**Background**

Parcel depots load loose parcels into trailers by hand. Loaders walk the length of the trailer with each parcel, and lift the top rows above their shoulders. A specialist conveyor maker wants a telescopic belt conveyor that carries parcels from the hall to the loader. It is sold through dealers, whose fitters install and service it with hand tools. It is a middle-priced machine, built at 150 a year.

**Goals**

- Reach at least 11 m beyond its closed length, in no more than 2.5 minutes.
- Carry 60 kg a metre, with single parcels up to 60 kg and 700 mm wide, at 30 m/min or more, in either direction.
- At full reach, raise the nose by at least 1.2 m and lower it by at least 200 mm from level.
- Let a person in the nose's way stop it with a push of no more than 100 N.
- Let fitters work safely underneath, and take up 1% of belt stretch without dismantling the telescope.

**Constraints**

- Closed length: 7.2 m at most. Width, with everything that stands beside it: 2.6 m at most.
- Mass: 4.5 t at most, for the lifting gear on site.
- It serves one dock door. The floor is concrete, 200 mm thick, and may be drilled.
- A hall conveyor feeds the tail at 850 mm above the floor. The receiving height may shift by 20 mm at most as the nose is raised.
- A loader may lean on the nose sideways with 200 N at full reach.
- Supply: 380 V three-phase, 32 A. Rated power: 6.1 kW.
- Dry, dusty hall, two shifts a day. Safety to EN 619, with belt nips under 5 mm.
- The maker is a steel fabricator with a machine shop. There is no money for dies or moulds, and its milling machine can't take a whole welded section.

## Design

**What full reach does to the machine**

The hard case is everything out, 60 kg on every metre and a 60 kg parcel at the nose. I estimate the base at 1,500 kg and the booms at 890, 710 and 410 kg. The booms and the parcels on them weigh about 27.7 kN, with a moment of 144 kN m about the front support. About a pivot at the tail, the whole machine has about 360 kN m. These two moments size most of the steel.

**Three booms in a base**

Two booms would need strokes of 5.5 m. The ends of the machine take about 1.17 m, so a closed length of 7.2 m leaves 7.2 - 5.5 - 1.17 = 0.53 m between a boom's front and tail supports. Even with 115 kN m at the shorter reach, each side's tail would carry 115 / 0.53 / 2 = 108 kN.

Three booms with 4.1 m strokes, closed at 6.54 m, leave 1.27 m, and 57 kN. They reach 12.3 m. A fourth isn't possible: each section is 153 mm shallower than its parent, and the third boom is only 168 mm deep.

**One belt, hidden in loops**

A belt and motor in each boom would take mains power into the trailer. I use one 800 mm belt, driven at the tail. It folds back round drums inside the sections, and these loops shorten by what the top run gains.

It slides on 3 mm steel decks. Each deck lies 26 mm below its parent's, so carrying rollers of 50 mm wouldn't fit between them. The price is friction, at about 0.3. Parcels and top belt weigh about 1,200 kg: 1,200 x 9.81 x 0.3 x 0.12 m, or about 425 N m, and about 530 up the full tilt. The 3 kW gearmotor gives 570 at 48 rpm, which is 36 m/min on the 239 mm drum. That margin is thin. The belt drive needs no brake, since friction of 0.3 holds parcels on a slope of 0.08.

Two take-up drums move 115 mm each. The belt meets the rear one at a slant, so together they draw in about 415 mm, or 1.04% of 40 m.

**Where the booms bear**

Each boom rests on two rollers in its parent's toe, and past mid-stroke its tail pushes up against rails in the parent. At the base, each tail side carries 144 / 1.272 / 2 = 57 kN, and each toe roller 57 + 27.7 / 2 = 71 kN.

The toe gets a 130 x 65 mm roller, rated at 179 kN. A single 100 mm roller at the tail would carry 57 kN on a rating of 72. Two on a free rocker share it at 28 kN each. The smaller booms load their 80 mm rollers with 35 kN at most. The ratings are to be confirmed with the supplier.

The walls are folded channels of S355, 6 mm thick in base and boom 1, then 5 and 4. Boom 1's two walls are 464 mm deep and have a second moment of about 170 x 10⁶ mm⁴, so they bend at 144 x 10⁶ x 232 / 170 x 10⁶, or about 200 MPa. S355 yields at 355; mild steel would leave too little. The welds' fatigue life is to be worked out. A 25 x 20 bar inside the foot of each wall of booms 1 and 2 spreads the roller's load. Local stresses there are higher, and are to be strain-gauged. The rails that carry these loads are 450 HB wear steel.

**Pushing three booms with one motor**

A 0.75 kW gearmotor with a spring brake turns a cross shaft, and two chains pull boom 1. Chains on booms 1 and 2 draw the next boom out by the same stroke, so the nose moves three times as fast as boom 1. The drive gives 12.5 kN; I estimate the need at 9.3 kN, to be measured. The two chains that pull boom 1 have a breaking load of 40 kN and carry about 6.3 kN each.

The bumper sets the outward speed. It has 17 mm of travel and trips after about 1.5. At 6 m/min the nose covers 5 mm in the 50 ms that the brake needs to bite, and then has to stop in what is left. The full reach takes 12.3 / 0.1 = 123 s. Inward it may run at up to 15 m/min.

**Tilting without moving the infeed**

The pivot is at the tail, 430 mm up. Over the whole lift, the tail's top edge sinks 17 mm and moves back 35 mm, so the feed conveyor needs that gap. A pivot further forward would move the infeed more.

One ram in the middle won't fit: there is 173 mm under the base, and a closed ram is 665 mm long. Two 80 mm rams therefore lean outside the walls. At 110 bar they give 55 kN each on a 3.9 m arm, or 430 kN m against 360. Hose-burst valves guard against a cut hose. The range is -0.77 to +4.6 degrees. The nose lies 18.4 m from the pivot, so it rises 1.48 m and drops 0.25 m.

**Holding the tail down**

At full reach the tail tries to lift with about 33 kN. Ballast would add 3.4 t and break the mass limit, so the rear stands are anchored to the floor. So is the front stand, which the leaning rams push forward. Each rear stand has four bonded M16 anchors, outside the base where a drill reaches. They go 125 mm into the floor; their hold in its concrete is still to be calculated.

A sideways push of 200 N at the nose becomes 200 x 18.4 / 4.9 = 750 N at the front. Two guide posts of 60 x 120 mm tube take it on nylon pads.

**Cables across moving joints**

Only 24 V goes into the booms. Six 4.4 mm cables lie side by side in three drag chains. Supply, pump and tilt-switch cables hang in free loops between glands on the base and on a floor bracket, because the base's glands rise about 107 mm over the whole tilt. The power pack stands on the floor beside the machine, as it is too tall to go under it.

**How it is made**

At 150 a year, plates are laser-cut and folded, bars and tubes sawn, and pins turned, without dies or moulds. Sections are welded in jigs. Bores that welding would distort are finished afterwards, on pieces small enough for the mill. Rollers, bearings, chains, gearmotors, rams and switchgear are bought at trade sizes.

**Assembly and service**

Drums and rollers go into each section. Boom 3 slides into boom 2, these into boom 1, and the set into the base, with the booms' own chains threaded on the way. Then the base's chains and the belt are threaded, and nose, cabinet and covers fitted. On site the front stand is anchored, the body lowered between its posts, the rear feet drilled where they stand, and the rams pinned.

The toe rollers come out from below. The rear belt take-up is reached through the rear guard, and the front one behind a screwed plate. For work underneath, two steel struts swing up past centre and hold the base at 3.75 degrees.

**Check against the brief**

- **Reach and time:** met, 12.3 m in 123 s, for 11 m in 150.
- **Load and belt speed:** the speed is met, at 36 m/min either way, for 30. Full load uphill is to be tested: only 7% of torque is left at a friction of 0.3, before the drums' own drag. That drag must be added up first; gearing down to 30 m/min would give 684 N m. Parcels of 700 mm fit the 800 mm belt.
- **Nose height:** met, +1.48 m and -0.25 m, for 1.2 and 0.2.
- **Closed length:** met, 6.54 m of 7.2, from bumper to rear feet.
- **Width:** met, 2.36 m of 2.6, with power pack and floor cable.
- **Mass:** met on estimate. A first figure was 3.4 t, and the section weights point to 3.9 t, of 4.5; the first machine is to be weighed.
- **Infeed:** met, 17 mm of shift, of 20. The belt lies at 806 mm, under the feed's 850; parcels sent back would need a ramp there, which isn't in the model yet.
- **Supply:** met, with 5.95 kW of rated motor power and 0.12 kW for controls, of 6.1. At full load the machine draws about 15 A, of 32.
- **Belt stretch:** met, 1.04%, for 1%.
- **Stopping push:** to be tested. The two springs give about 43 N at the trip point, before the switches' own force. That the nose stops within the bumper's travel is also to be tested; if not, it can slow to 11 / 2.5 = 4.4 m/min.
- **Side push:** the posts hold it, at 750 x 620 / 33,800 = 14 MPa; the booms' side rollers, at about 2.5 kN, are to be checked against their rating and tested.
- **EN 619:** missed as long as the space under the base is unguarded (see the next point). The nip at the nose is 4.4 mm, at the tail plate 3.5; the whole machine is still to be assessed.
- **Work underneath:** met with the struts up: each carries 360 / 4.36 / 2 = 41 kN at most, and buckles at about 240. In normal use safety is missed: the space under the base is open, and at the lowest tilt the toe is 95 mm above the floor, less than the 120 mm that a foot needs. The base can come down on a foot, or on someone reaching for a fallen parcel, so before release the machine needs guards that keep people out of this space and a safety edge that stops the lowering. The model has neither yet. A fixed fence can't close the front: the gap under the toe opens to 640 mm, but at the lowest tilt boom 1 passes only about 210 mm above the floor. Still to be worked out are guards that follow the base and clear the rams, hoses and cabinet door, where the edge runs, and whether it gives way further than the base sinks before the lowering valve has shut.
- **Dust:** drum bearings are sealed. The cabinet is bought as IP54, but the two open cable grommets in its back must be replaced by sealed ones to keep dust out. Wear of belt and decks is to be tested.
- **Cost:** not costed; this must be done before release.

design.py (build123d, millimetres) builds the pieces and their assembly, and ends with product, the parts list, where each made piece names the folder of its shop programs. Its other words: bodies: what moves as one, the first standing still; joins: how the copies of a body hold; joints: a tree, each at 0 in the pose drawn; stops: copies that meet at the end of a range; loops: pins that close a linkage; couples: gears, screws, belts and cables; followers: pushed along until they touch; springs: their two ends; cables: drawn only; order: each copy with the way it comes from, and how far; show: about six seconds of the product at work; stands: false if it is held, hung or bolted down; mounted: what a wall, door or bench holds; carries: the load of its use; yearly: how many are made in a year; spec: the ratings, loads, sizes and flows of such a product; drives: what moves each axis; tools: tool points with their payload. Part 1 of 6:

FILE: design.py
"""Four-section telescopic belt conveyor with hydraulic tilt, retracted and level. X runs across it; the nose points to -Y."""
import math
from collections import defaultdict

from build123d import *


# ---------------------------------------------------------------- sections
BASE, BOOM_1, BOOM_2, BOOM_3 = SECTIONS = range(4)
CHAINED = (BOOM_1, BOOM_2)  # the booms that carry chains
RIGHT, LEFT = SIDES = (1, -1)
NAME = ("Base", "Boom 1", "Boom 2", "Boom 3")
HALF = (625, 577, 529, 482)
WALL = (6, 6, 5, 4)
INNER = [h - t for h, t in zip(HALF, WALL)]
GAP = INNER[BASE] - HALF[BOOM_1]  # the same between all walls
FRONT = (3, -77, -157, -247)
REAR = (5997, 5470, 5240, 5010)
STROKE, OVERRUN = 4100, 12  # of each boom, and from either end of it to the buffers
STEP = 127  # from one underside to the next
LOW = [173 + STEP * k for k in SECTIONS]
TOP = [800 - 26 * k for k in SECTIONS]  # of the side plates
TOE = 120
SLOPE_END = (815, 580, 415)
SLOPE_DROP = 8  # the slope starts this far under the top of the toe
TOP_FLANGE = (70, 70, 65, 36)
LOW_FLANGE = (90, 54, 53, 50)
BEND = [1.5 * t for t in WALL]  # inside radius
RUN_RAIL = (40, 10, 5200)  # flat bar under each wall of a boom
FOOT_BAR, FOOT_BAR_Y = (25, 20), (2380, 4480)  # inside the foot of each wall of booms 1 and 2, where the load rollers bear hardest
SOLE = [LOW[k] + (RUN_RAIL[1] if k else 0) for k in SECTIONS]  # underside of the side plates
SHEET = 3  # decks, lips, cross plates
THIN = 2  # covers and guards
DECK = [z + SHEET for z in TOP]
DECK_HALF = [HALF[k] - WALL[k] - BEND[k] - 5 for k in SECTIONS]
KNEE = (780, 550, 378)  # where a lip turns down
LIP_FLAT, LIP_RAMP, LIP_ANGLE, LIP_SCREW_Y = 80, 50, 18, 62
CORNER_LIP, CORNER_LIP_X, CORNER_LIP_SCREWS = 54, 37, 24  # width, middle from the wall, screw pitch
LIP_SCREW_X = (-430, -150, 150, 430)
DECK_FRONT = [y + LIP_FLAT + 0.5 for y in KNEE] + [173]
DECK_EAR, NIP = 65, 3
PANEL_Y, PANEL_RIB_Y, PANEL_RIB_PLAY, PANEL_SCREW_X, PANEL_SCREW_Y = (5151, 5820), (5430, 5710), 3, 575, (5190, 5485, 5780)  # the deck comes off over the boom gearmotor
DECK_REAR = (PANEL_Y[0] - 1, *REAR[1:])
RIB, LIP_BAR, RIBS = (40, 15, 2), (60, 15), 7  # under the decks
TIE = [(80, 30, 3)] + [(80, 20, 2)] * 3  # across the bottom flanges
TIE_Y = (480, 1290, 2100, 2630, 3440, 4250, 4900)  # clear of the belly guards' screws
TIE_TOP = [SOLE[k] + WALL[k] + TIE[k][1] for k in SECTIONS]
TAIL_BAR, TAIL_BAR_Z = (60, 25), 56
BULKHEAD = 12
CROSS_PLATE_FOOT, CROSS_SCREW_X, CROSS_SCREW_Z = 8, 18, (29, 109)
TOP_ROW_X, TOP_ROW = 63, 4  # the smaller screws along a cross plate's top: from the wall, and how many
HOLDER_END = (772, 528, 340)
HOLDER_HIGH, HOLDER_WIDE, HOLDER_LEG, HOLDER_SCREW = 9, 7, 16, 9
WEAR_PAD, WEAR_PAD_AT, WEAR_PAD_PITCH = (80, 30, 40), (375, 691), 27
HATCH, HATCH_WINDOW, HATCH_SCREWS = (290, 150), (240, 110), (266, 110)
HATCH_AT = ((1925, 290), (4445, 290), (5350, 470))  # above or below the track of boom 1's side rollers
FLOOR_T, FLOOR_LAP, FLOOR_GAP, FLOOR_SCREW_X = 1.5, 20, 4, (-330, 0, 330)  # sheets shut the booms' undersides, and pass this close over the cross plates
FLOOR_ROW, FLOOR_SLOT, FLOOR_RIB = FLOOR_LAP + 1, (10, 6), (15, 720)  # from the middle of a tie to its two rows of screws
SHOULDER_SCREW = dict(thread=6, shoulder=(5.5, 2), head=(8.5, 2.4))  # DIN 923 M4
HEAD_NOTCH = (16, 3)  # in a cross plate's top edge, where the heads of the next boom's floor screws pass
GUARD_CHANNEL, CHAIN_SLOT = (23, 14, 2), 11  # two lie round a chain's lower run, between floor and bottom flange
CHAIN_GUARD = (2 * GUARD_CHANNEL[1] + CHAIN_SLOT, GUARD_CHANNEL[0])
OPENING_HALF = [HALF[k] - LOW_FLANGE[k] - 1 for k in SECTIONS]
FLOOR_HALF = [OPENING_HALF[k] - (CHAIN_GUARD[0] + 2) * (k in CHAINED) for k in SECTIONS]
FLOOR_Z = [SOLE[k] + WALL[k] - FLOOR_T for k in SECTIONS]
CHAIN_GUARD_Y = (TIE_Y[0] - TIE[BOOM_1][0] / 2, TIE_Y[-1] + TIE[BOOM_1][0] / 2)
CHAIN_GUARD_Z = {k: SOLE[k] + WALL[k] - CHAIN_GUARD[1] for k in CHAINED}
SHROUD_Y = {k: (FRONT[k - 1] - 20, CHAIN_GUARD_Y[0] - 2) for k in CHAINED}

# ---------------------------------------------------------------- guides
# Track rollers: bore, outside, width, and the face that clamps their rib washers
NUTR_3580 = dict(grade="", bore=35, d=80, wide=29, face=46)  # rated 51 kN rolling and 72 standing; it carries 35 at most
NUTR_45100 = dict(grade="medium ", bore=45, d=100, wide=32, face=56)  # 72 and 107 kN; in pairs on the rockers of boom 1
NNTR_50130 = dict(grade="large ", bore=50, d=130, wide=65, face=63)  # 179 and 224 kN; in the toe of the base
LOAD_TRACK, TAIL_TRACK = (NNTR_50130, NUTR_3580, NUTR_3580), (None, NUTR_45100, NUTR_3580, NUTR_3580)
CHEEK_L = [size["d"] + 16 for size in LOAD_TRACK]
TOE_BOX = [2 * BULKHEAD + length for length in CHEEK_L]
LOAD_ROLLER_Y, TAIL_ROLLER_Y = [length / 2 for length in TOE_BOX], 60  # from the front and from the tail
LOAD_ROLLER_X, ROLLER_WAY = 16, (30, 44, 44)  # from the face of the wall that it carries; flange left beside the gap that it drops through
CHEEK_T, CHEEK_PLAY, KEEPER = 16, 2, (80, 30, 12)
OUTER_CHEEK_T, CHEEK_H, CHEEK_DROP, PIN_GRIP = (12, CHEEK_T, CHEEK_T), (106, 76, 76), (0, 6, 6), (100, 68, 68)
UPPER_RAIL, LOWER_RAIL, GUIDE_LENGTH = (35, 20), (35, 10), 4400
RAIL_PACKING, RAIL_LEAD = (25, 10), 45  # it lies over the upper rail, beside the side plate's bend; the angle of the rails' ends, which lead the tail roller in
TRACK_Z = [TOP[k] - WALL[k] - RAIL_PACKING[1] - UPPER_RAIL[1] for k in SECTIONS]
TAIL_PLAY, GUIDE_PLAY, JIG_PLAY, END_PLAY = 2, 1, 0.2, 0.5  # at a tail roller; at a side roller; in holes that a welding jig lines up; of a pin in welded lugs
TAIL_Z = [None] + [TRACK_Z[k] - TAIL_PLAY - TAIL_TRACK[k + 1]["d"] / 2 for k in SECTIONS[:3]]
TAIL_POST, STUD_COLLAR, CAP_RIM, CAP_SPIGOT, CAP_PINCH = 20, 3.5, 3, 3.5, 0.5
STUD_HEAD, STUD_GRIP = (8, 12), 0.05  # rim and thickness of a tail stud's head; interference in its post or rocker
ROCKER_ARM, ROCKER_DROP, ROCKER_T, ROCKER_R = 88, 10, 25, (52, 40)  # boom 1's pairs of tail rollers: from the pivot along and up to each; radii of the middle and the ends
ROCKER_AT, ROCKER_GAP, ROCKER_SWING = (REAR[BOOM_1] - 10, TAIL_Z[BOOM_1] - ROCKER_DROP), 2, 3  # pivot; gap to the post; room round the front stud in the wall
ROCKER_BOSS, ROCKER_SPIGOT, ROCKER_LAND, ROCKER_BUSH = 74, 66, 7, (50, 30)  # the land is for the boss's weld; the bush's outside and length are to ISO 3547
ROCKER_TILT = 0.5  # each way, within the rollers' play between their rails
ROCKER_POST, ROCKER_POST_T = (50, 46, 80), 25  # from the pivot to the front and rear edges of the post's head, and down to where its overhang starts
SIDE_D, SIDE_W, SIDE_STUD, SIDE_COLLAR, SIDE_THROW = 32, 14, (12, 25), (15, 11), 1  # KRE 32: turning its eccentric collar sets the play
SIDE_BLOCK = (40, 60, 12)
SIDE_REACH = GAP - SIDE_D / 2 - GUIDE_PLAY
FRONT_BLOCK_Z, TAIL_BLOCK_Z = -15, (None, 39, 39, 32)  # boom 3's stay 5 under the lower rails with its tail lifted
STOP_BLOCK, STOP_SCREWS, STOP_X = (70, 40, 35), (-24, -2), 20
BUFFER_D, BUFFER_H = 30, 20
CIRCLIP = {25: (23.9, 1.2, 3), 30: (28.6, 1.5, 3.5), 40: (37.5, 1.75, 4.4), 50: (47, 2, 5.1)}  # DIN 471: groove, thickness, width

# ---------------------------------------------------------------- belt and drums
BELT_W, BELT_T = 800, 3
DRUM_D, DRUM_WALL, DRUM_FACE = 89, 5, 850
CROWN, DRIVE_CROWN, CROWN_L = 1, 2, 200  # each end of a drum tapers by so much on the diameter, which centres the belt
HOUSING_RIM, HOUSING_L, HOUSING_SEAT = 5, 40, 80
BEARING = (30, 62, 25)  # sealed 22206 spherical roller bearing, 64 kN: over 200000 h at 6.5 kN and 125 rpm
BEARING_RING, BEARING_X, BEARING_FLOAT = 38, 398, 0.5
AXLE_D, AXLE_SHOULDER, AXLE_L = 45, 36, 954
SEAT_X, SEAT_T, SEAT_H, DRAW_HOLE, JACK_SCREW = 458, 20, 56, 10.5, 60
SEAT, TAKE_UP_SEAT = (22, 35, 20), (22, 130, 35)
SEAT_SKID_Y = (sum(SEAT[1:]) - SEAT[0]) / 2
STANDOFF, STANDOFF_Y, GUSSET_T, GUSSET_L = (60, 40), {"Jack seat": (17,), "Take-up seat": (12, 100)}, 20, 270
FRONT_DRUM_Y = (TOE_BOX[BASE] + sum(TAKE_UP_SEAT[1:]), 215, 215)  # from the front
BELT_GAP = 8  # from the stored belt up to the next boom's floor, which leaves 5 under its screws
FRONT_DRUM = [(FRONT[k] + FRONT_DRUM_Y[k], FLOOR_Z[k + 1] - BELT_GAP - BELT_T - DRUM_D / 2) for k in SECTIONS[:3]] + [(150, DECK[BOOM_3] - DRUM_D / 2)]
REAR_DRUM = [None] + [(4620, z + DRUM_D + BELT_T) for _, z in FRONT_DRUM[:3]]
SNUB, TAKE_UP = (5770, 520), (5820, 235)
DRIVE_D, DRIVE_WALL, LAGGING = 219, 6, 10
DRIVE_DRUM = (5860, DECK[BASE] - DRIVE_D / 2 - LAGGING)
END_PLATE_SEAT, END_PLATE_SPIGOT, END_PLATE_RIM, END_PLATE_HUB, LOCK = 208, 10, 6, 130, (80, 50)  # the last is the locking assembly
DRUM_SHAFT_D, SHAFT_D, SHAFT_END = 50, 40, 695
ROLLER_D, TRANSFER_D, ROLLER_FACE, ROLLER_AXLE = 50, 60, 850, 12
ROLLER_Y = [TIE_Y[1::2]] + [TIE_Y[2:3]] * 3  # return rollers
ROLLER_LIFT, ROLLER_BRACKET, BRACKET_X = 34, (40, 48, 6), ROLLER_FACE / 2 + 1
TRANSFER_Y, TRANSFER_Z = (-18, 70), 698  # the nip at the belt is under 5, to EN 619
TRANSFER_FACE, TRANSFER_X, TRANSFER_T, POP_OUT = 866, 434, 12, 45  # the last is the angle of the ramp that the roller at the belt pops out on
UCF_208 = dict(grade="", bore=SHAFT_D, side=130, bolts=102, ring=51.8, boss=100)  # flange bearings of the cross shaft
UCF_210 = dict(grade="large ", bore=DRUM_SHAFT_D, side=143, bolts=111, ring=62.5, boss=110)  # and of the drive shaft
UNIT_FLANGE, UNIT_GRUB, BEARING_PAD, SHAFT_WAY = 16, 43, 16, 58

# ---------------------------------------------------------------- drives
CHAIN_12B = dict(pitch=19.05, roller=12.07, inside=11.68, wide=25.2, high=16.13, pin=5.94, teeth=15, tooth=11.1, tips=100, hub=68, spigot=60, long=50)
CHAIN_16B = dict(pitch=25.4, roller=15.88, inside=17.02, wide=36.1, high=21.08, pin=8.28, teeth=17, tooth=16.2, tips=149, hub=80, spigot=70, long=68)
R_12B, R_16B = (c["pitch"] / 2 / math.sin(math.pi / c["teeth"]) for c in (CHAIN_12B, CHAIN_16B))
BED, BED_TOP, MOTOR_Y, SHIMS = (230, 16), 240, 5600, 2
BELT_MOTOR = dict(back=105, front=185, high=240, wide=190, drop=36, motor=196, long=540, sleeve=68)  # about its hollow shaft
BELT_MOTOR_X, TORQUE_ARM, TORQUE_EYE, TORQUE_PIN = 715, (120, 160), (56, 32), (25, 40)  # the arm's eye lies so far ahead of the shaft and below it
END_WASHER = (64, 13.5, 8)
DRIVE_SHAFT_END = BELT_MOTOR_X + BELT_MOTOR["wide"] + END_PLAY
TORQUE_AT = (DRIVE_DRUM[0] - TORQUE_ARM[0], DRIVE_DRUM[1] - TORQUE_ARM[1])
BOOM_MOTOR = dict(height=130, wide=210, case=185, motor=156, long=610, feet=(140, 170))
MOTOR_SHAFT, MOTOR_FACE_X, MOTOR_NOSE, MOTOR_FOOT, PRIMARY_X = (35, 70), 535, 15, 18, 545
HUB = {"Motor": (CHAIN_16B, MOTOR_SHAFT[0]), "Driven": (CHAIN_16B, SHAFT_D), "Boom": (CHAIN_12B, SHAFT_D)}
KEYED_D = {"Drum": DRUM_SHAFT_D, **{kind: bore for kind, (_, bore) in HUB.items()}}
KEY = {"Motor": (10, 8, 56), "Driven": (12, 8, 63), "Boom": (12, 8, 45), "Drum": (14, 9, 140)}  # DIN 6885
KEY_DEPTH = {kind: high / 2 + 1 for kind, (_, high, _) in KEY.items()}
BOOM_LINKS = 34
BOOM_SPAN = (BOOM_LINKS - CHAIN_16B["teeth"]) * CHAIN_16B["pitch"] / 2
BOOM_CHAIN_ANGLE = 96
BOOM_SHAFT = (MOTOR_Y, BED_TOP + SHIMS * THIN + BOOM_MOTOR["height"])
CROSS_SHAFT = (MOTOR_Y + BOOM_SPAN * math.cos(math.radians(BOOM_CHAIN_ANGLE)), BOOM_SHAFT[1] + BOOM_SPAN * math.sin(math.radians(BOOM_CHAIN_ANGLE)))
IDLER_W, IDLER_RING, IDLER_SPACER, IDLER_BOLT, IDLER_BOLT_L, IDLER_HOLE = 18, 28, 8, 20, 70, 20.5
IDLER_FLATS, IDLER_SHANK, IDLER_THREAD, SLOT_COVER = (17, 35), 60, (16, 28), (136, 44)  # on the studs of the base's idlers
IDLER_SLIDE = (40, 50, 20)
CHAIN_X = (INNER[BASE] - IDLER_SPACER - IDLER_W / 2, HALF[BOOM_2] - 27, HALF[BOOM_3] - 27)
CHAIN_LINKS = (480, 548, 530)
CHAIN_SPAN = [(n - CHAIN_12B["teeth"]) * CHAIN_12B["pitch"] / 2 for n in CHAIN_LINKS]
# A front idler stands at the back of its slot and draws in 105 of chain, nearly three pairs of links
TENSIONER = {"front": dict(plate=140, slot=75, ahead=25, jack=90), "rear": dict(plate=110, slot=35, ahead=0, jack=JACK_SCREW)}
IDLER_PLATE, IDLER_PAD, JACK_RISE = (50, 20), (200, 130, 16), 12
IDLER_LEG = (20, 50, INNER[BOOM_1] - CHAIN_X[BOOM_1] - IDLER_W / 2 - IDLER_SPACER - IDLER_PLATE[1])
SKID, SKID_LEAD, SKID_SCREWS, SKID_SINK, STOOL = (30, 5, 60), 60, 24, 1, (45, 45, 25, 3)  # under a chain's upper run, on each tie
ANCHOR_T, ANCHOR_PINS, ANCHOR_HOLE, ANCHOR_RISE, ANCHOR_BOLTS = 10, 3 * CHAIN_12B["pitch"], 6, 50, 48
ANCHOR_HEAD, ANCHOR_BOLT, ANCHOR_BOLT_L, ANCHOR_CLEAR = (84, 36), 12, 25, 13  # ISO 273 fine holes; the bolts are tightened to 120 N m and grip on the lug's bare face
HANGER_T = CHAIN_SLOT - 3  # the anchors that hang through the chain guards
LUG, LUG_HOLE = (88, 63, 20), 45
CHAIN_REAR = [CROSS_SHAFT] + [(REAR[k] - 90, TIE_TOP[k - 1] + LUG_HOLE + ANCHOR_RISE + R_12B) for k in CHAINED]
TAIL_ANCHOR_Y = (None, REAR[BOOM_1] - 10 - LUG[0] / 2, REAR[BOOM_2] + LUG[0] / 2, REAR[BOOM_3] + LUG[0] / 2)
CAM, CAM_AT, CAM_RAMP, CAM_SCREWS = (170, 22, 14), (5350, 415), (35, 14), 50
LIMIT, LIMIT_Z, LIMIT_ARM, LIMIT_ROLLER, LIMIT_SCREWS, LIMIT_SLOT = (90, 28, 25), 388, 30, 18, (30, 65), 22
# The right pair trips 30 before the stroke's end, and the inverter ramps down over that way. The left pair trips 3 past the end, and the brake stops the boom in 6 more
LIMIT_OFFSET = {RIGHT: 37, LEFT: 70}  # from the cam at the stroke's end

# ---------------------------------------------------------------- tilt
PIVOT, PIVOT_PIN, PIVOT_DOUBLER = (5830, 430), 50, (230, 400, 20)
PLUG_WELD, PLUG_WELD_AT = 35, (SNUB[0] + STANDOFF_Y["Jack seat"][0], SNUB[1])  # through the pivot doubler, behind the snub's standoff
BOSS_D, BOSS_SPIGOT, BOSS_X = 100, 80, (605, 662)
STAND_SEAT, STAND_SEAT_X = (120, 45), 664
SPHERICAL = (75, 28, 35, 66)  # GE 50 UK: outside, its width, width of the inner ring, sphere
STAND_T, STAND_X, STAND_FOOT, FOOT_T = 20, 676, (240, 800), 16
ANCHOR_D = 16
STAND_ANCHORS = [(725, y) for y in (-360, -130, 130, 360)]  # outside the base, so that they are drilled through the foot
RAM_X, RAM_FOOT, RAM_TOP = 735, (1110, 75), (1450, 715)
RAM_BORE, RAM_ROD, RAM_TUBE, RAM_CLOSED, RAM_STROKE, RAM_PIN, RAM_EYE = 80, 50, 95, 665, 400, 40, 58
RAM_LENGTH = math.dist(RAM_FOOT, RAM_TOP)
RAM_DOUBLER, TRUNNION_D, TRUNNION_SPIGOT, RAM_CAP = (190, 585, 25), 75, 60, (80, 14)
TRUNNION_BLEND = 5
TRUNNION_PIN, SHOULDER_R = 50, 4
RAM_LUG, RAM_FORK = 20, RAM_EYE + 4
TILT = (-0.77, 4.6)
STRUT, STRUT_AT, STRUT_SWING = (430, 40, 20), (RAM_TOP[0] + 17, FOOT_T + 32), 93  # length, tip and thickness; it stands past centre
STRUT_EYE, STRUT_PIN, STRUT_LUG, STRUT_FORK, STRUT_NOTCH = 60, 25, 12, STRUT[2] + 2, (70, 44, 15)
STRUT_X = HALF[BASE] + RAM_DOUBLER[2] / 2
POST, POST_X, POST_Y, POST_TOP, POST_CAP = (60, 120, 5), 656, 835, 679, 4
SILL, SILL_Y = (100, 60, 6), 905
HOSE_TEE = (SILL_Y + SILL[0] / 2 + 15, FOOT_T + 15)
PAD, PAD_SCREWS, PAD_SINK, GUIDE_PAD_Z, REST_PAD_X = (80, 30), 40, 6, 240, 585
TOE_ANCHOR, FOOT_TOE = (POST_X - 19, SILL_Y - SILL[0] / 2 - 19), 24  # in the corner between post and sill; the foot ends so far round it
FRONT_ANCHORS = (TOE_ANCHOR, (810, 880), (635, 1010), (810, 1010), (635, 1240), (810, 1240))
COVER, COVER_X, COVER_Y, COVER_TOP = (460, 678, 168), 858, 826, 682
COVER_SCREWS = [(y, z) for z, rear in ((650, 310), (465, 265), (280, 220)) for y in (80, rear)]
COVER_FRAME, COVER_STAY = 6, (40, 6)
COVER_FOOT, COVER_FOOT_X = (55, 20, 40), 771
FLAG, FLAG_AT, FLAG_SCREWS = (63, 35, 42, 4), (819, 216), 24
FLAG_SLOT, SWITCH_SHIMS = 13, (0, 2)  # the flag swings on an arc, so shims bring the upper switch out to it; its slots set both gaps to 2 to 4.5
TILT_SWITCH, TILT_SWITCH_X, TILT_SWITCH_Z, TILT_SWITCH_SCREWS, TILT_SWITCH_FOOT = (14, 104, 10), 675, (90, 578), 60, 7
POST_WAY = 13  # for the switches' cables
PACK_AT, PLINTH, PLINTH_GAP, HOOD_TOP, LID = (1025, 2380), (640, 360, 150, 4), 42, 495, 110  # the plinth stands on its end walls, with a gap under the long ones
PACK_BOLTS, PLINTH_LUG, PLINTH_LUG_Y, HOOD_SCREW_X, HOOD_SCREW_Z = (480, 220), 60, 120, 320, (130, 415)
TANK, PUMP, PUMP_AT, PACK_BOX, PACK_BOX_AT = (450, 300, 150), (90, 160, 130), (-145, -10), (100, 50, 90), (0, 85, 245)  # the last two are the motor's terminal box
PLINTH_EARTH = (285, 140)
BELLY, BELLY_Y, BELLY_SCREWS = (1190, 996), range(1495, 5500, 1000), (1140, 480)  # guards under the base
TOE_GUARD_Y, TOE_GUARD_SCREWS = (FRONT[BASE] + TOE_BOX[BASE] + 2, 993), (200, 560, 820)
TAIL_NIP, TAIL_SCREW_Y = (418, 5908), (5845, 5970)  # tail plate and deck panel each leave a nip of under 5
GUARD_Z, GUARD_LEG, GUARD_SCREWS = (LOW[BASE], 780), 60, [(5965, z) for z in (220, 490, 750)]  # rear guard
GUARD_FILLER, SOCKET_HOLE = (20, 60, 12), 26

# ---------------------------------------------------------------- nose
FACE_Y = FRONT[BOOM_3] - SHEET
FACE_Z = (566, 720)
FACE_SCREWS = [(s * 465, z) for s in SIDES for z in (631, 682)]
FACE_TAB = (26, 20, 16)
IMPACT_HALF, IMPACT_Y, IMPACT_DROP, IMPACT_RETURN = 475, (-288, -50), 31, 25
IMPACT_SCREWS = [(s * 459, y) for s in SIDES for y in (-215, -85)]
LAMP_X, LAMP_Z, LAMP_D, LAMP_CAN, LAMP_SCREWS, LAMP_RIM = 305, 658, 66, 46, 56, 3
BUTTON_X, BUTTON_Z, BUTTON_HOLE, BLOCK_DEEP = (-136, -78, 78, 136), 664, 22.5, 46
HAT_HALF, HAT_TIP, HAT_DEEP, HAT_HIGH, HAT_HOLE, HAT_SLOT, HAT_SCREWS, HAT_RIB = 182, 205, 36, 50, 34, 70, (392, 30), 30
BUMPER, BUMPER_Y, BUMPER_Z, BUMPER_TRAVEL = (948, 43, 41), -311, 597.5, 17  # it goes in until it is flush with its housing
BUMPER_BOX = (956, 49, 44)
GUIDE_PIN, GUIDE_PIN_X, GUIDE_PIN_Y = 10, 455, -280
BUMPER_STUD, SWITCH_STUD, SWITCH_RAMP, SPRING_X = 10, 78, 45, 400
BUMPER_SWITCH_X, BUMPER_SWITCH_Y, BUMPER_SWITCH_Z = 240, FRONT[BOOM_3] + 18, BUMPER_Z + 23
SWITCH_SHELF, SWITCH_SETBACK = (40, 32), 4
SPRING = dict(wire=1.4, outer=15, active_coils=14, free_length=75, fitted_length=FACE_Y - BUMPER_Y - 2 * THIN)
SPRING_STUD = SPRING["fitted_length"] - BUMPER_TRAVEL
NOSE_BAR, NOSE_BAR_Y = (40, 10), -95  # under the impact plate
CUP_AT, CUP_D, CUP_PROUD, CUP_BODY, CUP_DEEP, CUP_SCREWS = (-184, 655), 113, 12, 84, 28, 99
LEGEND, LEGEND_AT = (105, 100, 1), (-62, 646)
NOSE_FLOOR, NOSE_FLOOR_Y, STRIP_Y, STRIP_WAYS, STRIP_PITCH = (930, 280), -90, -70, 24, 11
STRIP_SCREWS = (STRIP_WAYS + 2) * STRIP_PITCH

# ---------------------------------------------------------------- electrics
DRAG_SIDE = (LEFT, RIGHT, LEFT)
DRAG_X, DRAG_W, DRAG_H, DRAG_R, DRAG_Y = 32, 36, 16, 41, (2330, 4540)  # from the wall; fixed end and bend
DRAG_SCREWS, TOW_SCREWS, TOW_Z = (2345, 2370), (4502, 4528), 32
TRAY, TRAY_Y, GLIDE_Y = (45, 40, 2), (DRAG_Y[0], DRAG_Y[1] + 20), (500, 2220)  # lengths of channel guide both runs
CABLE_SLOT, CABLE_SLOT_Y, CABLE_SLOT_Z = (70, 18), 4385, 52
CABINET, CABINET_AT, CABINET_BOLTS, CABINET_PLATE = (600, 500, 200), (4895, 490), (560, 420), 16
CABINET_WAYS, CABINET_WAY_Z, CABINET_WAY, EARTH_X, EARTH_LUG = (-172, 10), -220, 44, 70, 22
DOOR_T, DOOR_HINGE, DOOR_HINGE_Y, DOOR_LOCK_X = 18, (-308, 12), 170, 265
OPERATOR_Y, OPERATOR_Z = (110, 175, -150, -95), 160  # isolator, stop button, buzzer and override key in the cabinet's front wall
GLAND_X, GLAND_D, GLAND_L = (150, 195, 240, -240), (16, 25, 25, 25), 30
LOOP_Y, LOOP_SKEW, LOOP_Z, LOOP_LEG, LOOP_ENTRY_R = CABINET_AT[0] - GLAND_X[1], 160, (148, 28), 150, 60  # the cables' slack loops: the glands on the floor lie ahead of and under those on the base
LOOP_PLATE, LOOP_SCREWS, LOOP_RIM = (170, 96), (140, 57), 26  # the screws' pitch, and their height over the glands
LOOP_BRACKET, LOOP_ANCHORS, LOOP_ANCHOR_D = (210, 45), (170, 28), 8  # the anchors' pitch, and how far they lie from the upright
FILTER, FILTER_HOLE, FILTER_AT, FAN_DEEP = 110, 92, ((-1, -130, 100), (1, 140, 66)), 34  # the fan blows in low, the air leaves high
DIN_RAIL, DIN_RAIL_AT, DIN_END = (350, 350, 170), ((90, 130), (90, -40), (-172, -75)), 8
INVERTER, INVERTER_AT, INVERTER_SCREWS = (72, 150, 140), ((-215, 100), (-130, 100)), 164
STATION, STATION_AT, STATION_SCREWS = (68, 28, 53, 2.5), (667, 5735, 735), (40, 54)  # emergency stop boxes at the tail: side, height of base and of box, wall
STATION_SHELF, SHELF_SCREWS, SHELF_SCREW_Z, STATION_WAY_Y = 50, 40, STATION_AT[2] - 35, 5610

CLEAR = {3: 3.4, 4: 4.5, 5: 5.5, 6: 6.6, 8: 9, 10: 11, 12: 13.5}
SINK = 2.24  # ISO 10642 head over thread diameter
CLINCH = 5.4  # hole for an M4 self-clinching nut
UP = (Align.CENTER, Align.CENTER, Align.MIN)
DOWN = (Align.CENTER, Align.CENTER, Align.MAX)
STANDING = (Align.CENTER, Align.MIN)
CUT = Mode.SUBTRACT


# ================================================================ shapes that pieces share
def band(path, thick):
    """A strip round wheels (x, y, radius): a positive radius turns left, a negative one right, 0 is an end."""
    edges, ends = [], []
    for side in (thick / 2, -thick / 2):
        runs = []
        for (ax, ay, ar), (bx, by, br) in zip(path, path[1:]):
            heading = math.atan2(by - ay, bx - ax) - math.asin((br - ar) / math.hypot(bx - ax, by - ay))
            left = Vector(-math.sin(heading), math.cos(heading))
            runs.append((Vector(ax, ay) + left * (side - ar), Vector(bx, by) + left * (side - br)))
        edges += [Edge.make_line(*run) for run in runs]
        edges += [Edge.make_tangent_arc(a[1], a[1] - a[0], b[0]) for a, b in zip(runs, runs[1:]) if a[1] != b[0]]
        ends.append((runs[0][0], runs[-1][1]))
    face = Face(Wire.combine(edges + [Edge.make_line(a, b) for a, b in zip(*ends)], 1e-4)[0])
    return face if face.normal_at().Z > 0 else -face


def bent(corners, thick, radius):
    """The section of a sheet whose middle line is folded at these corners."""
    points, wheels = [Vector(*c) for c in corners], []
    for a, b, c in zip(points, points[1:], points[2:]):
        u, v = (b - a).normalized(), (c - b).normalized()
        centre = b + (v - u) * ((radius + thick / 2) / abs(u.cross(v).Z))
        wheels.append((centre.X, centre.Y, math.copysign(radius + thick / 2, u.cross(v).Z)))
    return band([(*corners[0], 0), *wheels, (*corners[-1], 0)], thick)


def pan(length, width, height, thick, walls=(0, 90, 180, 270)):
    """A sheet with walls folded up toward these directions."""
    # The corners are relieved for the brake
    half = {0: length / 2, 90: width / 2, 180: length / 2, 270: width / 2}
    flat, fold, wall = ({a: half[a] - setback * thick * (a in walls) for a in half} for setback in (2, 2.5, 1.1))
    with BuildPart() as part:
        with Locations((-flat[180], -flat[270])):
            Box(flat[0] + flat[180], flat[90] + flat[270], thick, align=Align.MIN)
        for a in walls:
            left, right, middle = (a + 90) % 360, (a - 90) % 360, half[a] - thick / 2
            with BuildSketch(Plane(Rot(0, 0, a) * Plane.XZ.offset(-fold[left]).location)):
                add(bent([(flat[a] - thick, thick / 2), (middle, thick / 2), (middle, height)], thick, thick))
            extrude(amount=fold[left] + fold[right])
            with Locations(Rot(0, 0, a) * Pos(half[a] - thick, -wall[right], 3 * thick)):
                Box(thick, wall[left] + wall[right], height - 3 * thick, align=Align.MIN)
    return part.part


def bar(width, height, length, wall=0):
    """Flat bar or box tube along Z, about its middle."""
    with BuildPart() as part:
        with BuildSketch():
            if wall:
                RectangleRounded(width, height, 2 * wall)
                RectangleRounded(width - 2 * wall, height - 2 * wall, wall, mode=CUT)
            else:
                Rectangle(width, height)
        extrude(amount=length / 2, both=True)
    return part.part


def channel(back, leg, wall, length):
    """A length of stock channel along Y, with its back on z = 0."""
    with BuildPart() as part:
        with BuildSketch(Plane.XZ):
            Rectangle(back, leg, align=STANDING)
            with Locations((0, wall)):
                Rectangle(back - 2 * wall, leg, align=STANDING, mode=CUT)
        extrude(amount=-length)
    return part.part


def angle_strip(length, foot, height, thick):
    """A folded L along X, about its middle; the foot points to +Y."""
    with BuildPart() as part:
        with BuildSketch(Plane.YZ):
            add(bent([(foot, thick / 2), (thick / 2, thick / 2), (thick / 2, height)], thick, thick))
        extrude(amount=length / 2, both=True)
    return part.part


def ring(outside, bore, length, edge=0):
    with BuildPart() as part:
        Cylinder(outside / 2, length, align=UP)
        if bore:
            Hole(bore / 2)
        if edge:
            chamfer(part.edges().filter_by(GeomType.CIRCLE), edge)
    return part.part


def turned(*profile):
    """A round piece about Z from the corners (diameter, z) of its section."""
    with BuildPart() as part:
        with BuildSketch(Plane.XZ):
            Polygon(*[(d / 2, z) for d, z in profile], align=None)
        revolve(axis=Axis.Z)
    return part.part


def clipped_end(size, d, z, land=4):
    """The corners of a pin's end: a DIN 471 groove from z, a land and a lead-in."""
    groove, slot = CIRCLIP[size][0], CIRCLIP[size][1] + 0.1
    return [(d, z), (groove, z), (groove, z + slot), (d, z + slot), (d, z + slot + land - 1), (d - 2, z + slot + land), (0, z + slot + land)]


def slope(k):
    """The sloped front edge of a section in (y, z): its foot, with x along the edge."""
    foot = LOW[k] + TOE - SLOPE_DROP
    return Location((FRONT[k], foot), math.degrees(math.atan2(TOP[k] - foot, SLOPE_END[k] - FRONT[k])))


def holder_length(k):
    return round((HOLDER_END[k] - FRONT[k]) / math.cos(math.radians(slope(k).orientation.Z)))


def holder_screws(k):
    return [(x, -HOLDER_SCREW) for x in (45, holder_length(k) / 2 + 10, holder_length(k) - 25)]


def tail_rollers(k):
    """Name and y of the rollers on one side of a boom's tail, the rearmost first."""
    if k == BOOM_1:
        return {"rear tail roller": ROCKER_AT[0] + ROCKER_ARM, "tail roller": ROCKER_AT[0] - ROCKER_ARM}
    return {"tail roller": REAR[k] - TAIL_ROLLER_Y}


def rocker_studs():
    """From a rocker's pivot to its three studs."""
    return [(0, 0)] + [(way * ROCKER_ARM, ROCKER_DROP) for way in SIDES]


def loop_glands():
    """Along the belt from the middle one, and size: for the tilt switches, the pump and the supply."""
    return [(GLAND_X[1] - x, d) for x, d in zip(GLAND_X[:3], GLAND_D)]


def stop_places(k):
    """Middle and facing of the two blocks in section k that stop the tail rollers of the next boom."""
    rollers, reach = tail_rollers(k + 1).values(), OVERRUN + TAIL_TRACK[k + 1]["d"] / 2 + BUFFER_H + STOP_BLOCK[0] / 2
    return [(max(rollers) + reach, -1), (min(rollers) - STROKE - reach, 1)]


def limit_places(side):
    """Pivot and facing of the switches for in and for out: travel on the right, overtravel on the left."""
    return [(CAM_AT[0] + LIMIT_OFFSET[side], -1), (CAM_AT[0] - STROKE - LIMIT_OFFSET[side], 1)]


def belly_screws():
    return [*TOE_GUARD_SCREWS, *[y + i * BELLY_SCREWS[1] for y in BELLY_Y for i in (-1, 0, 1)]]


def floor_panel_rows(k, front):
    """The fixed and the sliding row of screws of a boom's floor panel: under its front drum and idlers, or beside its return roller."""
    first = NOSE_FLOOR_Y + NOSE_FLOOR[1] / 2 - FLOOR_LAP if k == BOOM_3 else FRONT[k] + BULKHEAD / 2
    return (first, TIE_Y[0] - FLOOR_ROW) if front else (TIE_Y[2] + FLOOR_ROW, TIE_Y[3] - FLOOR_ROW)


def floor_rows():
    """The fixed and the sliding rows of screws of a floor, from the tie over its middle."""
    return [[s * y for s in SIDES] for y in (FLOOR_ROW, TIE_Y[1] - TIE_Y[0] - FLOOR_ROW)]


def top_row(k):
    return [((HALF[k] - TOP_ROW_X) * (2 * i / (TOP_ROW - 1) - 1), CROSS_SCREW_Z[1]) for i in range(TOP_ROW)]


def guard_notches(k):
    # Where the next boom's chain guards pass over a toe
    with BuildSketch(mode=Mode.PRIVATE) as notches:
        with Locations(*[(s * CHAIN_X[k + 1], CHAIN_GUARD_Z[k + 1] - FLOOR_GAP - LOW[k]) for s in SIDES]):
            Rectangle(CHAIN_GUARD[0] + 2 * FLOOR_GAP, TOE, align=STANDING)
    return notches.sketch


def leg_places(end):
    """From an idler to the legs of its plate, along the belt."""
    return [way * (TENSIONER[end]["plate"] - IDLER_LEG[0]) / 2 - TENSIONER[end]["ahead"] for way in SIDES]


def sized(size, piece):
    """The name of a piece that goes with a size of track roller or flange bearing."""
    return (size["grade"] + piece).capitalize()


def motor_bolts(motor):
    """The foot bolts of a gearmotor: along its shaft from the shoulder, and across."""
    along, across = motor["feet"]
    return [(-MOTOR_NOSE - motor["case"] / 2 + a * along / 2, b * across / 2) for a in SIDES for b in SIDES]


def hub_middle(chain):
    return (chain["long"] - chain["tooth"]) / 2


def keyway_roof(kind):
    return KEYED_D[kind] / 2 + KEY[kind][1] - KEY_DEPTH[kind] + 0.3

# ================================================================ the four welded sections
def make_side_plate(k, side):
    """A channel with x along the belt and y up; the outer face is z = 0."""
    t = WALL[k]
    with BuildPart() as plate:
        with BuildSketch(Plane.YZ.offset(FRONT[k])):
            add(bent([(SOLE[k] + t / 2, LOW_FLANGE[k]), (SOLE[k] + t / 2, t / 2), (TOP[k] - t / 2, t / 2), (TOP[k] - t / 2, TOP_FLANGE[k])], t, BEND[k]))
        extrude(amount=REAR[k] - FRONT[k])
        if k != BOOM_3:
            shoulder = TOP[k] - t - BEND[k]
            foot, rise = slope(k).position, math.tan(math.radians(slope(k).orientation.Z))
            corner = foot.X + (shoulder - foot.Y) / rise
            with BuildSketch():  # sloped front; the cut runs square through the bend
                Polygon((foot.X, foot.Y), (corner, shoulder), (corner, DECK[k]), (foot.X, DECK[k]), align=None)
            extrude(amount=TOP_FLANGE[k], mode=CUT)
            with Locations((FRONT[k] + BULKHEAD, SOLE[k], ROLLER_WAY[k])):  # the load roller is changed from below
                Box(CHEEK_L[k], t, LOW_FLANGE[k], align=Align.MIN, mode=CUT)
        with BuildSketch():
            if k != BOOM_3:
                with Locations(slope(k)), Locations(*holder_screws(k)):
                    Circle(5 / 2)
            if k == BOOM_1:  # the rocker's front stud, and a notch round its boss
                with Locations((ROCKER_AT[0] - ROCKER_ARM, TAIL_Z[k])):
                    Circle(TAIL_TRACK[k]["face"] / 2 + ROCKER_SWING)
                SlotCenterPoint((REAR[k], ROCKER_AT[1]), ROCKER_AT, ROCKER_BOSS + 2 * ROCKER_LAND)
            elif k != BASE:
                with Locations((REAR[k] - TAIL_ROLLER_Y, TAIL_Z[k])):  # tail stud
                    Circle(TAIL_TRACK[k]["face"] / 2 + 0.2)
            if k != BASE and side == DRAG_SIDE[k - 1]:  # the drag chain's moving end and its cable
                with Locations(*[(y, LOW[k] + TOW_Z) for y in TOW_SCREWS]):
                    Circle(4 / 2)
                with Locations((CABLE_SLOT_Y, LOW[k] + CABLE_SLOT_Z)):
                    SlotOverall(*CABLE_SLOT)
            if k in CHAINED and side == DRAG_SIDE[k]:  # a driver reaches those screws here
                with Locations((sum(TOW_SCREWS) / 2, LOW[k + 1] + TOW_Z)):
                    SlotOverall(46, 20)
            if k == BOOM_1:
                with Locations((CAM_AT[0], CAM_AT[1] + CAM[1] / 2)), GridLocations(CAM_SCREWS, 0, 2, 1):
                    Circle(6 / 2)
            if k == BOOM_2:
                with Locations(WEAR_PAD_AT), GridLocations(WEAR_PAD_PITCH, 0, 3, 1):
                    Circle(CLEAR[6] / 2)
            if k == BOOM_3:
                with Locations(CUP_AT):
                    Circle(CUP_BODY / 2 + 0.25)
                    with PolarLocations(CUP_SCREWS / 2, 4, 45):
                        Circle(4 / 2)
            if k == BASE:
                add(base_openings(side))
        extrude(amount=t, mode=CUT)
        if k != BOOM_3:
            with Locations(*[Location((y + way * dy, TAIL_Z[k + 1], 0), (180, 0, 0)) for y, way in stop_places(k) for dy in STOP_SCREWS]):
                CounterSinkHole(CLEAR[6] / 2, 6 * SINK / 2, t, 90)  # end stops
        on_top = [(y, HALF[k] - x) for x, y in IMPACT_SCREWS if x > 0] if k == BOOM_3 else [(KNEE[k] + LIP_SCREW_Y, CORNER_LIP_X + s * CORNER_LIP_SCREWS / 2) for s in SIDES]
        if k == BASE:
            on_top += [(y, CORNER_LIP_X) for y in TAIL_SCREW_Y] + [(y, HALF[k] - PANEL_SCREW_X) for y in PANEL_SCREW_Y]
        with Locations(*[Location((y, TOP[k], x), (-90, 0, 0)) for y, x in on_top]):
            Hole(4 / 2, t)
        if k == BASE:
            with Locations(*[Location((y, LOW[k], HALF[k] - BELLY_SCREWS[0] / 2), (90, 0, 0)) for y in belly_screws()]):
                Hole(6 / 2, t)
        if side == RIGHT:
            mirror(about=Plane.XY, mode=Mode.REPLACE)
    return plate.part


def base_openings(side):
    with BuildSketch(mode=Mode.PRIVATE) as openings:
        for at, d in ((RAM_TOP, TRUNNION_SPIGOT + 0.4), (PIVOT, BOSS_SPIGOT + 0.4), (CROSS_SHAFT, SHAFT_WAY)):
            with Locations(at):
                Circle(d / 2)
        with Locations((REAR[BASE], DRIVE_DRUM[1])):  # the drive drum slides in from behind
            SlotCenterToCenter(2 * (REAR[BASE] - DRIVE_DRUM[0]), SHAFT_WAY)
        with Locations((CROSS_SHAFT[0] - CHAIN_SPAN[BASE] - TENSIONER["front"]["ahead"], CROSS_SHAFT[1])):  # chain take-up
            SlotOverall(TENSIONER["front"]["slot"], IDLER_BOLT + 1)
        with Locations(*HATCH_AT):
            RectangleRounded(*HATCH_WINDOW, 25)
            with GridLocations(*HATCH_SCREWS, 2, 2):
                Circle(6 / 2)
        with Locations(*GUARD_SCREWS):
            Circle(6 / 2)
        with Locations((SILL_Y, GUIDE_PAD_Z)), GridLocations(PAD_SCREWS, 0, 2, 1):
            Circle(6 / 2)
        with Locations(*[(y + way * dy, LIMIT_Z) for y, way in limit_places(side) for dy in LIMIT_SCREWS]):  # the switches are set from outside
            SlotOverall(LIMIT_SLOT, CLEAR[6])
        with Locations((STATION_AT[1], SHELF_SCREW_Z)), GridLocations(SHELF_SCREWS, 0, 2, 1):  # the tail's emergency stop and its cable
            Circle(6 / 2)
        with Locations((STATION_WAY_Y, STATION_AT[2] + STATION[1] / 2)):
            Circle(POST_WAY / 2)
        if side == RIGHT:
            with Locations((FLAG_AT[0] - FLAG[1] + 11, FLAG_AT[1])), GridLocations(0, FLAG_SCREWS, 1, 2):
                Circle(6 / 2)
        else:
            with Locations(CABINET_AT):
                with GridLocations(*CABINET_BOLTS, 2, 2):
                    Circle(6 / 2)
                with Locations((-EARTH_X, CABINET_WAY_Z)):
                    Circle(6 / 2)
                with Locations(*[(-x, CABINET_WAY_Z) for x in CABINET_WAYS]):
                    Circle(CABINET_WAY / 2)
            with Locations((LOOP_Y, LOOP_Z[0] + LOOP_SCREWS[1])), GridLocations(LOOP_SCREWS[0], 0, 2, 1):  # loop plate
                Circle(6 / 2)
    return openings.sketch


def make_deck(k):
    with BuildPart() as deck:
        with BuildSketch():
            Rectangle(2 * DECK_HALF[k], DECK_REAR[k] - DECK_FRONT[k], align=STANDING)
            if k == BOOM_3:  # it guards the nose drum's nip: its edge lies 3 off the drum, and an ear as close beside each end
                with Locations((0, -DECK_EAR)):
                    Rectangle(2 * DECK_HALF[k], DECK_EAR, align=STANDING)
                    Rectangle(DRUM_FACE + 2 * NIP, DECK_EAR, align=STANDING, mode=CUT)
        extrude(amount=SHEET)
    return deck.part


def make_deck_panel():
    with BuildPart() as part:
        with Locations((0, PANEL_Y[0])):
            Box(2 * DECK_HALF[BASE], PANEL_Y[1] - PANEL_Y[0], SHEET, align=(Align.CENTER, Align.MIN, Align.MIN))
        with Locations(*[(s * PANEL_SCREW_X, y, SHEET) for s in SIDES for y in PANEL_SCREW_Y]):
            CounterSinkHole(5 / 2, 4 * SINK / 2, SHEET, 90)
    return part.part


def make_rib(k, play=0):
    return bar(*RIB[:2], 2 * (HALF[k] - TOP_FLANGE[k] - play), RIB[2])


def make_lip_bar(k):
    with BuildPart() as part:
        add(bar(*LIP_BAR, 2 * (HALF[k] - TOP_FLANGE[k])))
        with Locations(*[Location((LIP_SCREW_Y - LIP_FLAT, 0, x), (90, 0, 0)) for x in LIP_SCREW_X]):
            Hole(4 / 2)
    return part.part


def floor_holes(k):
    """A tie's +Y face lies downward."""
    return [Location((s * FLOOR_ROW, TIE[k][1] / 2, x), (-90, 0, 0)) for x in FLOOR_SCREW_X for s in SIDES]


def make_tie(k):
    with BuildPart() as part:
        add(bar(*TIE[k][:2], 2 * (INNER[k] - (FOOT_BAR[0] if k in CHAINED else 10)), TIE[k][2]))
        if k != BASE:
            with Locations(*floor_holes(k)):
                Hole(4 / 2, TIE[k][2])
    return part.part


def make_anchor_bar(k):
    """The first tie is solid where it holds the chains of the next boom."""
    with BuildPart() as part:
        add(bar(*TIE[k][:2], 2 * (INNER[k] - 10)))
        if k != BASE:
            with Locations(*floor_holes(k)):
                Hole(4 / 2, 10)
    return part.part


def make_rest_bar():
    """The base lands on its rest pads under this bar, which is welded to both flanges and both webs with unbroken seams."""
    # It lies level with the ties, and its bevels clear the side plates' bends
    with BuildPart() as part:
        add(bar(*TIE[BASE][:2], 2 * INNER[BASE]))
        chamfer(part.edges().filter_by(Axis.X).group_by(Axis.Y)[0], BEND[BASE])
    return part.part


def floor_fixings(fixed, sliding):
    """A sheet is screwed tight to one cross member and slides on shoulder screws at the others, so the bending boom doesn't squeeze it."""
    with BuildSketch(mode=Mode.PRIVATE) as holes:
        with Locations(*[(x, y) for x in FLOOR_SCREW_X for y in fixed]):
            Circle(CLEAR[4] / 2)
        with Locations(*[(x, y) for x in FLOOR_SCREW_X for y in sliding]):
            SlotOverall(*FLOOR_SLOT, rotation=90)
    return holes.sketch


def make_floor(k):
    fixed, sliding = floor_rows()
    with BuildPart() as part:
        with BuildSketch():
            RectangleRounded(2 * FLOOR_HALF[k], 2 * (sliding[0] + FLOOR_LAP), 3)
            add(floor_fixings(fixed, sliding), mode=CUT)
        extrude(amount=FLOOR_T)
    return part.part


def make_floor_rib():
    """Three in a bay keep a floor's sag under 1."""
    leg, length = FLOOR_RIB
    return angle_strip(length, leg, leg, FLOOR_T)


def make_floor_panel(k, front):
    fixed, sliding = floor_panel_rows(k, front)
    start = max(fixed - FLOOR_LAP, FRONT[k])
    with BuildPart() as part:
        with BuildSketch():
            with Locations((0, start)):
                RectangleRounded(2 * FLOOR_HALF[k], sliding + FLOOR_LAP - start, 3, align=STANDING)
                if front and k in CHAINED:  # it roofs the shrouds as far as the idlers, which come down into them
                    idlers = CHAIN_REAR[k][0] - CHAIN_SPAN[k] - TENSIONER["front"]["ahead"] - TENSIONER["front"]["plate"] / 2 - FLOOR_GAP
                    RectangleRounded(2 * OPENING_HALF[k], idlers - start, 3, align=STANDING)
                    Rectangle(2 * (CHAIN_X[k] + THIN) - CHAIN_GUARD[0], SHROUD_Y[k][1] - start, align=STANDING)
                    with Locations(*[(x, sliding - start) for x in FLOOR_SCREW_X]):  # its slots are open to the rear
                        Rectangle(FLOOR_SLOT[1], FLOOR_LAP, align=STANDING, mode=CUT)
            add(floor_fixings([fixed], [sliding]), mode=CUT)
        extrude(amount=FLOOR_T)
    return part.part


def make_idler_shroud(k):
    """A trough under a front idler, shut at the front. At the rear it opens into the chain guard."""
    front, rear = SHROUD_Y[k]
    return pan(CHAIN_GUARD[0], rear - front, CHAIN_GUARD[1] - FLOOR_T, THIN, (0, 180, 270))


def make_chain_guard():
    """Two, mouth to mouth, carry and enclose a chain's lower run. Its anchor runs in the slot between them."""
    return channel(*GUARD_CHANNEL, CHAIN_GUARD_Y[1] - CHAIN_GUARD_Y[0])


def make_tail_bar(k):
    return bar(*TAIL_BAR[::-1], 2 * INNER[k])


def make_running_rail():
    return bar(*RUN_RAIL)


def foot_bar_section():
    """From the corner between web and flange; the bevel clears the bend."""
    (wide, high), bevel = FOOT_BAR, BEND[BOOM_1]
    return [(bevel, 0), (wide, 0), (wide, high), (0, high), (0, bevel)]


def make_foot_bar():
    """It stands over the load roller's track and spreads its load along the web."""
    with BuildPart() as part:
        with BuildSketch():
            Polygon(*foot_bar_section(), align=None)
        extrude(amount=(FOOT_BAR_Y[1] - FOOT_BAR_Y[0]) / 2, both=True)
    return part.part


def guide_rail(width, height, track):
    """Its ends slope back to the track, which is its top (1) or its underside (-1)."""
    lead = track * height / 2 * math.tan(math.radians(RAIL_LEAD))
    with BuildPart() as part:
        with BuildSketch(Plane.YZ):
            Polygon(*[(up * height / 2, end * (GUIDE_LENGTH / 2 - up * lead)) for up, end in ((-1, -1), (1, -1), (1, 1), (-1, 1))], align=None)
        extrude(amount=width / 2, both=True)
    return part.part


def make_upper_rail():
    """It is welded to the wall and, through its packing, to the flange, so that the tail roller doesn't prise the bend open."""
    return guide_rail(*UPPER_RAIL, -1)


def make_rail_packing():
    return bar(*RAIL_PACKING, GUIDE_LENGTH)


def make_lower_rail():
    return guide_rail(*LOWER_RAIL, 1)


def make_bulkhead(k, take_up=SOCKET_HOLE):
    foot = SOLE[k] + WALL[k] - LOW[k]
    with BuildPart() as part:
        with BuildSketch() as outline:
            with Locations((0, foot)):
                Rectangle(2 * INNER[k], TOE - foot, align=STANDING)
            chamfer(outline.vertices().group_by(Axis.Y)[0], BEND[k])
            with Locations(*[(s * (HALF[k] - CROSS_SCREW_X), z) for s in SIDES for z in CROSS_SCREW_Z]):
                Circle(6 / 2, mode=CUT)
            with Locations(*top_row(k)):
                Circle(5 / 2, mode=CUT)
            if k + 1 in CHAINED:
                add(guard_notches(k), mode=CUT)
            if k == BASE:  # the belt's front take-up: its bolts bear on the inner bulkhead, and a socket passes the outer one
                with Locations(*[(s * (SEAT_X + SEAT_T / 2), FRONT_DRUM[k][1] - LOW[k]) for s in SIDES]):
                    Circle(take_up / 2, mode=CUT)
        extrude(amount=BULKHEAD)
        if k != BASE:
            with Locations(*[Location((x, foot, BULKHEAD / 2), (90, 0, 0)) for x in FLOOR_SCREW_X]):
                Hole(4 / 2, 10)
    return part.part


def make_roller_cheek(size, seat):
    """The inner cheek takes the pin's shoulder ("face"), the outer one its end ("bore")."""
    k = LOAD_TRACK.index(size)
    with BuildPart() as part:
        with BuildSketch():
            with Locations((0, -CHEEK_DROP[k])):
                Rectangle(CHEEK_L[k], CHEEK_H[k])
            Circle((size[seat] + JIG_PLAY) / 2, mode=CUT)
        extrude(amount=OUTER_CHEEK_T[k] if seat == "bore" else CHEEK_T)
    return part.part


def make_pin_keeper():
    with BuildPart() as part:
        Box(*KEEPER, align=UP)
        Hole(10 / 2)
    return part.part


def make_roller_pin(size):
    """A bolt through it into the keeper clamps the roller between its shoulder and the outer cheek."""
    k = LOAD_TRACK.index(size)
    d, face, shoulder, end = size["bore"] - 0.04, size["face"] - 0.04, PIN_GRIP[k] - OUTER_CHEEK_T[k] - size["wide"], PIN_GRIP[k] - 1
    return turned((CLEAR[10], 0), (face - 2, 0), (face, 1), (face, shoulder - 0.5), (face - 1, shoulder), (d, shoulder), (d, end - 1), (d - 2, end), (CLEAR[10], end))


def make_tail_post(k):
    """It leads the tail stud's moment down to the tail bar."""
    foot, top = LOW[k] + TAIL_BAR_Z + TAIL_BAR[0] / 2 - TAIL_Z[k], TOP[k] - WALL[k] - BEND[k] - TAIL_Z[k]
    with BuildPart() as part:
        with BuildSketch():
            Polygon((-top, top), (-top, -top), (20, foot), (TAIL_ROLLER_Y, foot), (TAIL_ROLLER_Y, top), align=None)
            with Locations((-top, -top)):  # land for the weld round the stud's head
                Rectangle(top + 30, top, align=Align.MIN)
            Circle(TAIL_TRACK[k]["face"] / 2, mode=CUT)
        extrude(amount=TAIL_POST)
    return part.part


def make_rocker_post():
    """Boom 1's tail post, about the rocker's pivot. Its head overhangs the tail, above the boom motor's chain."""
    k, (y, z), (front, rear, neck) = BOOM_1, ROCKER_AT, ROCKER_POST
    foot, top, tail = LOW[k] + TAIL_BAR_Z + TAIL_BAR[0] / 2 - z, TOP[k] - WALL[k] - BEND[k] - z, REAR[k] - y
    with BuildPart() as part:
        with BuildSketch() as outline:
            Polygon((-front, top), (-front, -30), (-2 * front, -40), (tail - 40, foot), (tail, foot), (tail, -neck), (rear, -30), (rear, top), align=None)
            fillet(outline.vertices().filter_by(lambda v: foot + 1 < v.Y < top - 1), 10)
            Circle(ROCKER_SPIGOT / 2, mode=CUT)
        extrude(amount=ROCKER_POST_T)
    return part.part


def make_rocker_boss():
    """It holds the bush between the two rollers, in their plane, so that their load doesn't cock the rocker. z = 0 is the wall's outer face."""
    size, (seat, length), shoulder = TAIL_TRACK[BOOM_1], ROCKER_BUSH, -WALL[BOOM_1]
    way, spigot, root, end = size["face"] + 2, ROCKER_SPIGOT + STUD_GRIP, shoulder - ROCKER_POST_T, STUD_COLLAR + (size["wide"] + length) / 2
    floor = STUD_COLLAR + END_PLAY
    return turned((way + 1, root), (spigot - 2, root), (spigot, root + 1), (spigot, shoulder), (ROCKER_BOSS, shoulder), (ROCKER_BOSS, end - 1), (ROCKER_BOSS - 2, end),
                  (seat + 1, end), (seat, end - 0.5), (seat, floor), (way, floor), (way, root + 0.5))


def make_tail_rocker():
    """It turns on its middle stud, so the rollers on the other two share the load equally."""
    with BuildPart() as part:
        with BuildSketch():
            middle, end = ROCKER_R
            Circle(middle)
            for x, y in rocker_studs()[1:]:
                stud = Vector(x, y)
                flanks = [stud.normalized().rotate(Axis.Z, way * math.degrees(math.acos((middle - end) / stud.length))) for way in SIDES]
                Polygon(flanks[0] * middle, flanks[1] * middle, stud + flanks[1] * end, stud + flanks[0] * end, align=None)
                with Locations(stud):
                    Circle(end)
            with Locations(*rocker_studs()):
                Circle(TAIL_TRACK[BOOM_1]["face"] / 2, mode=CUT)
        extrude(amount=ROCKER_T)
    return part.part
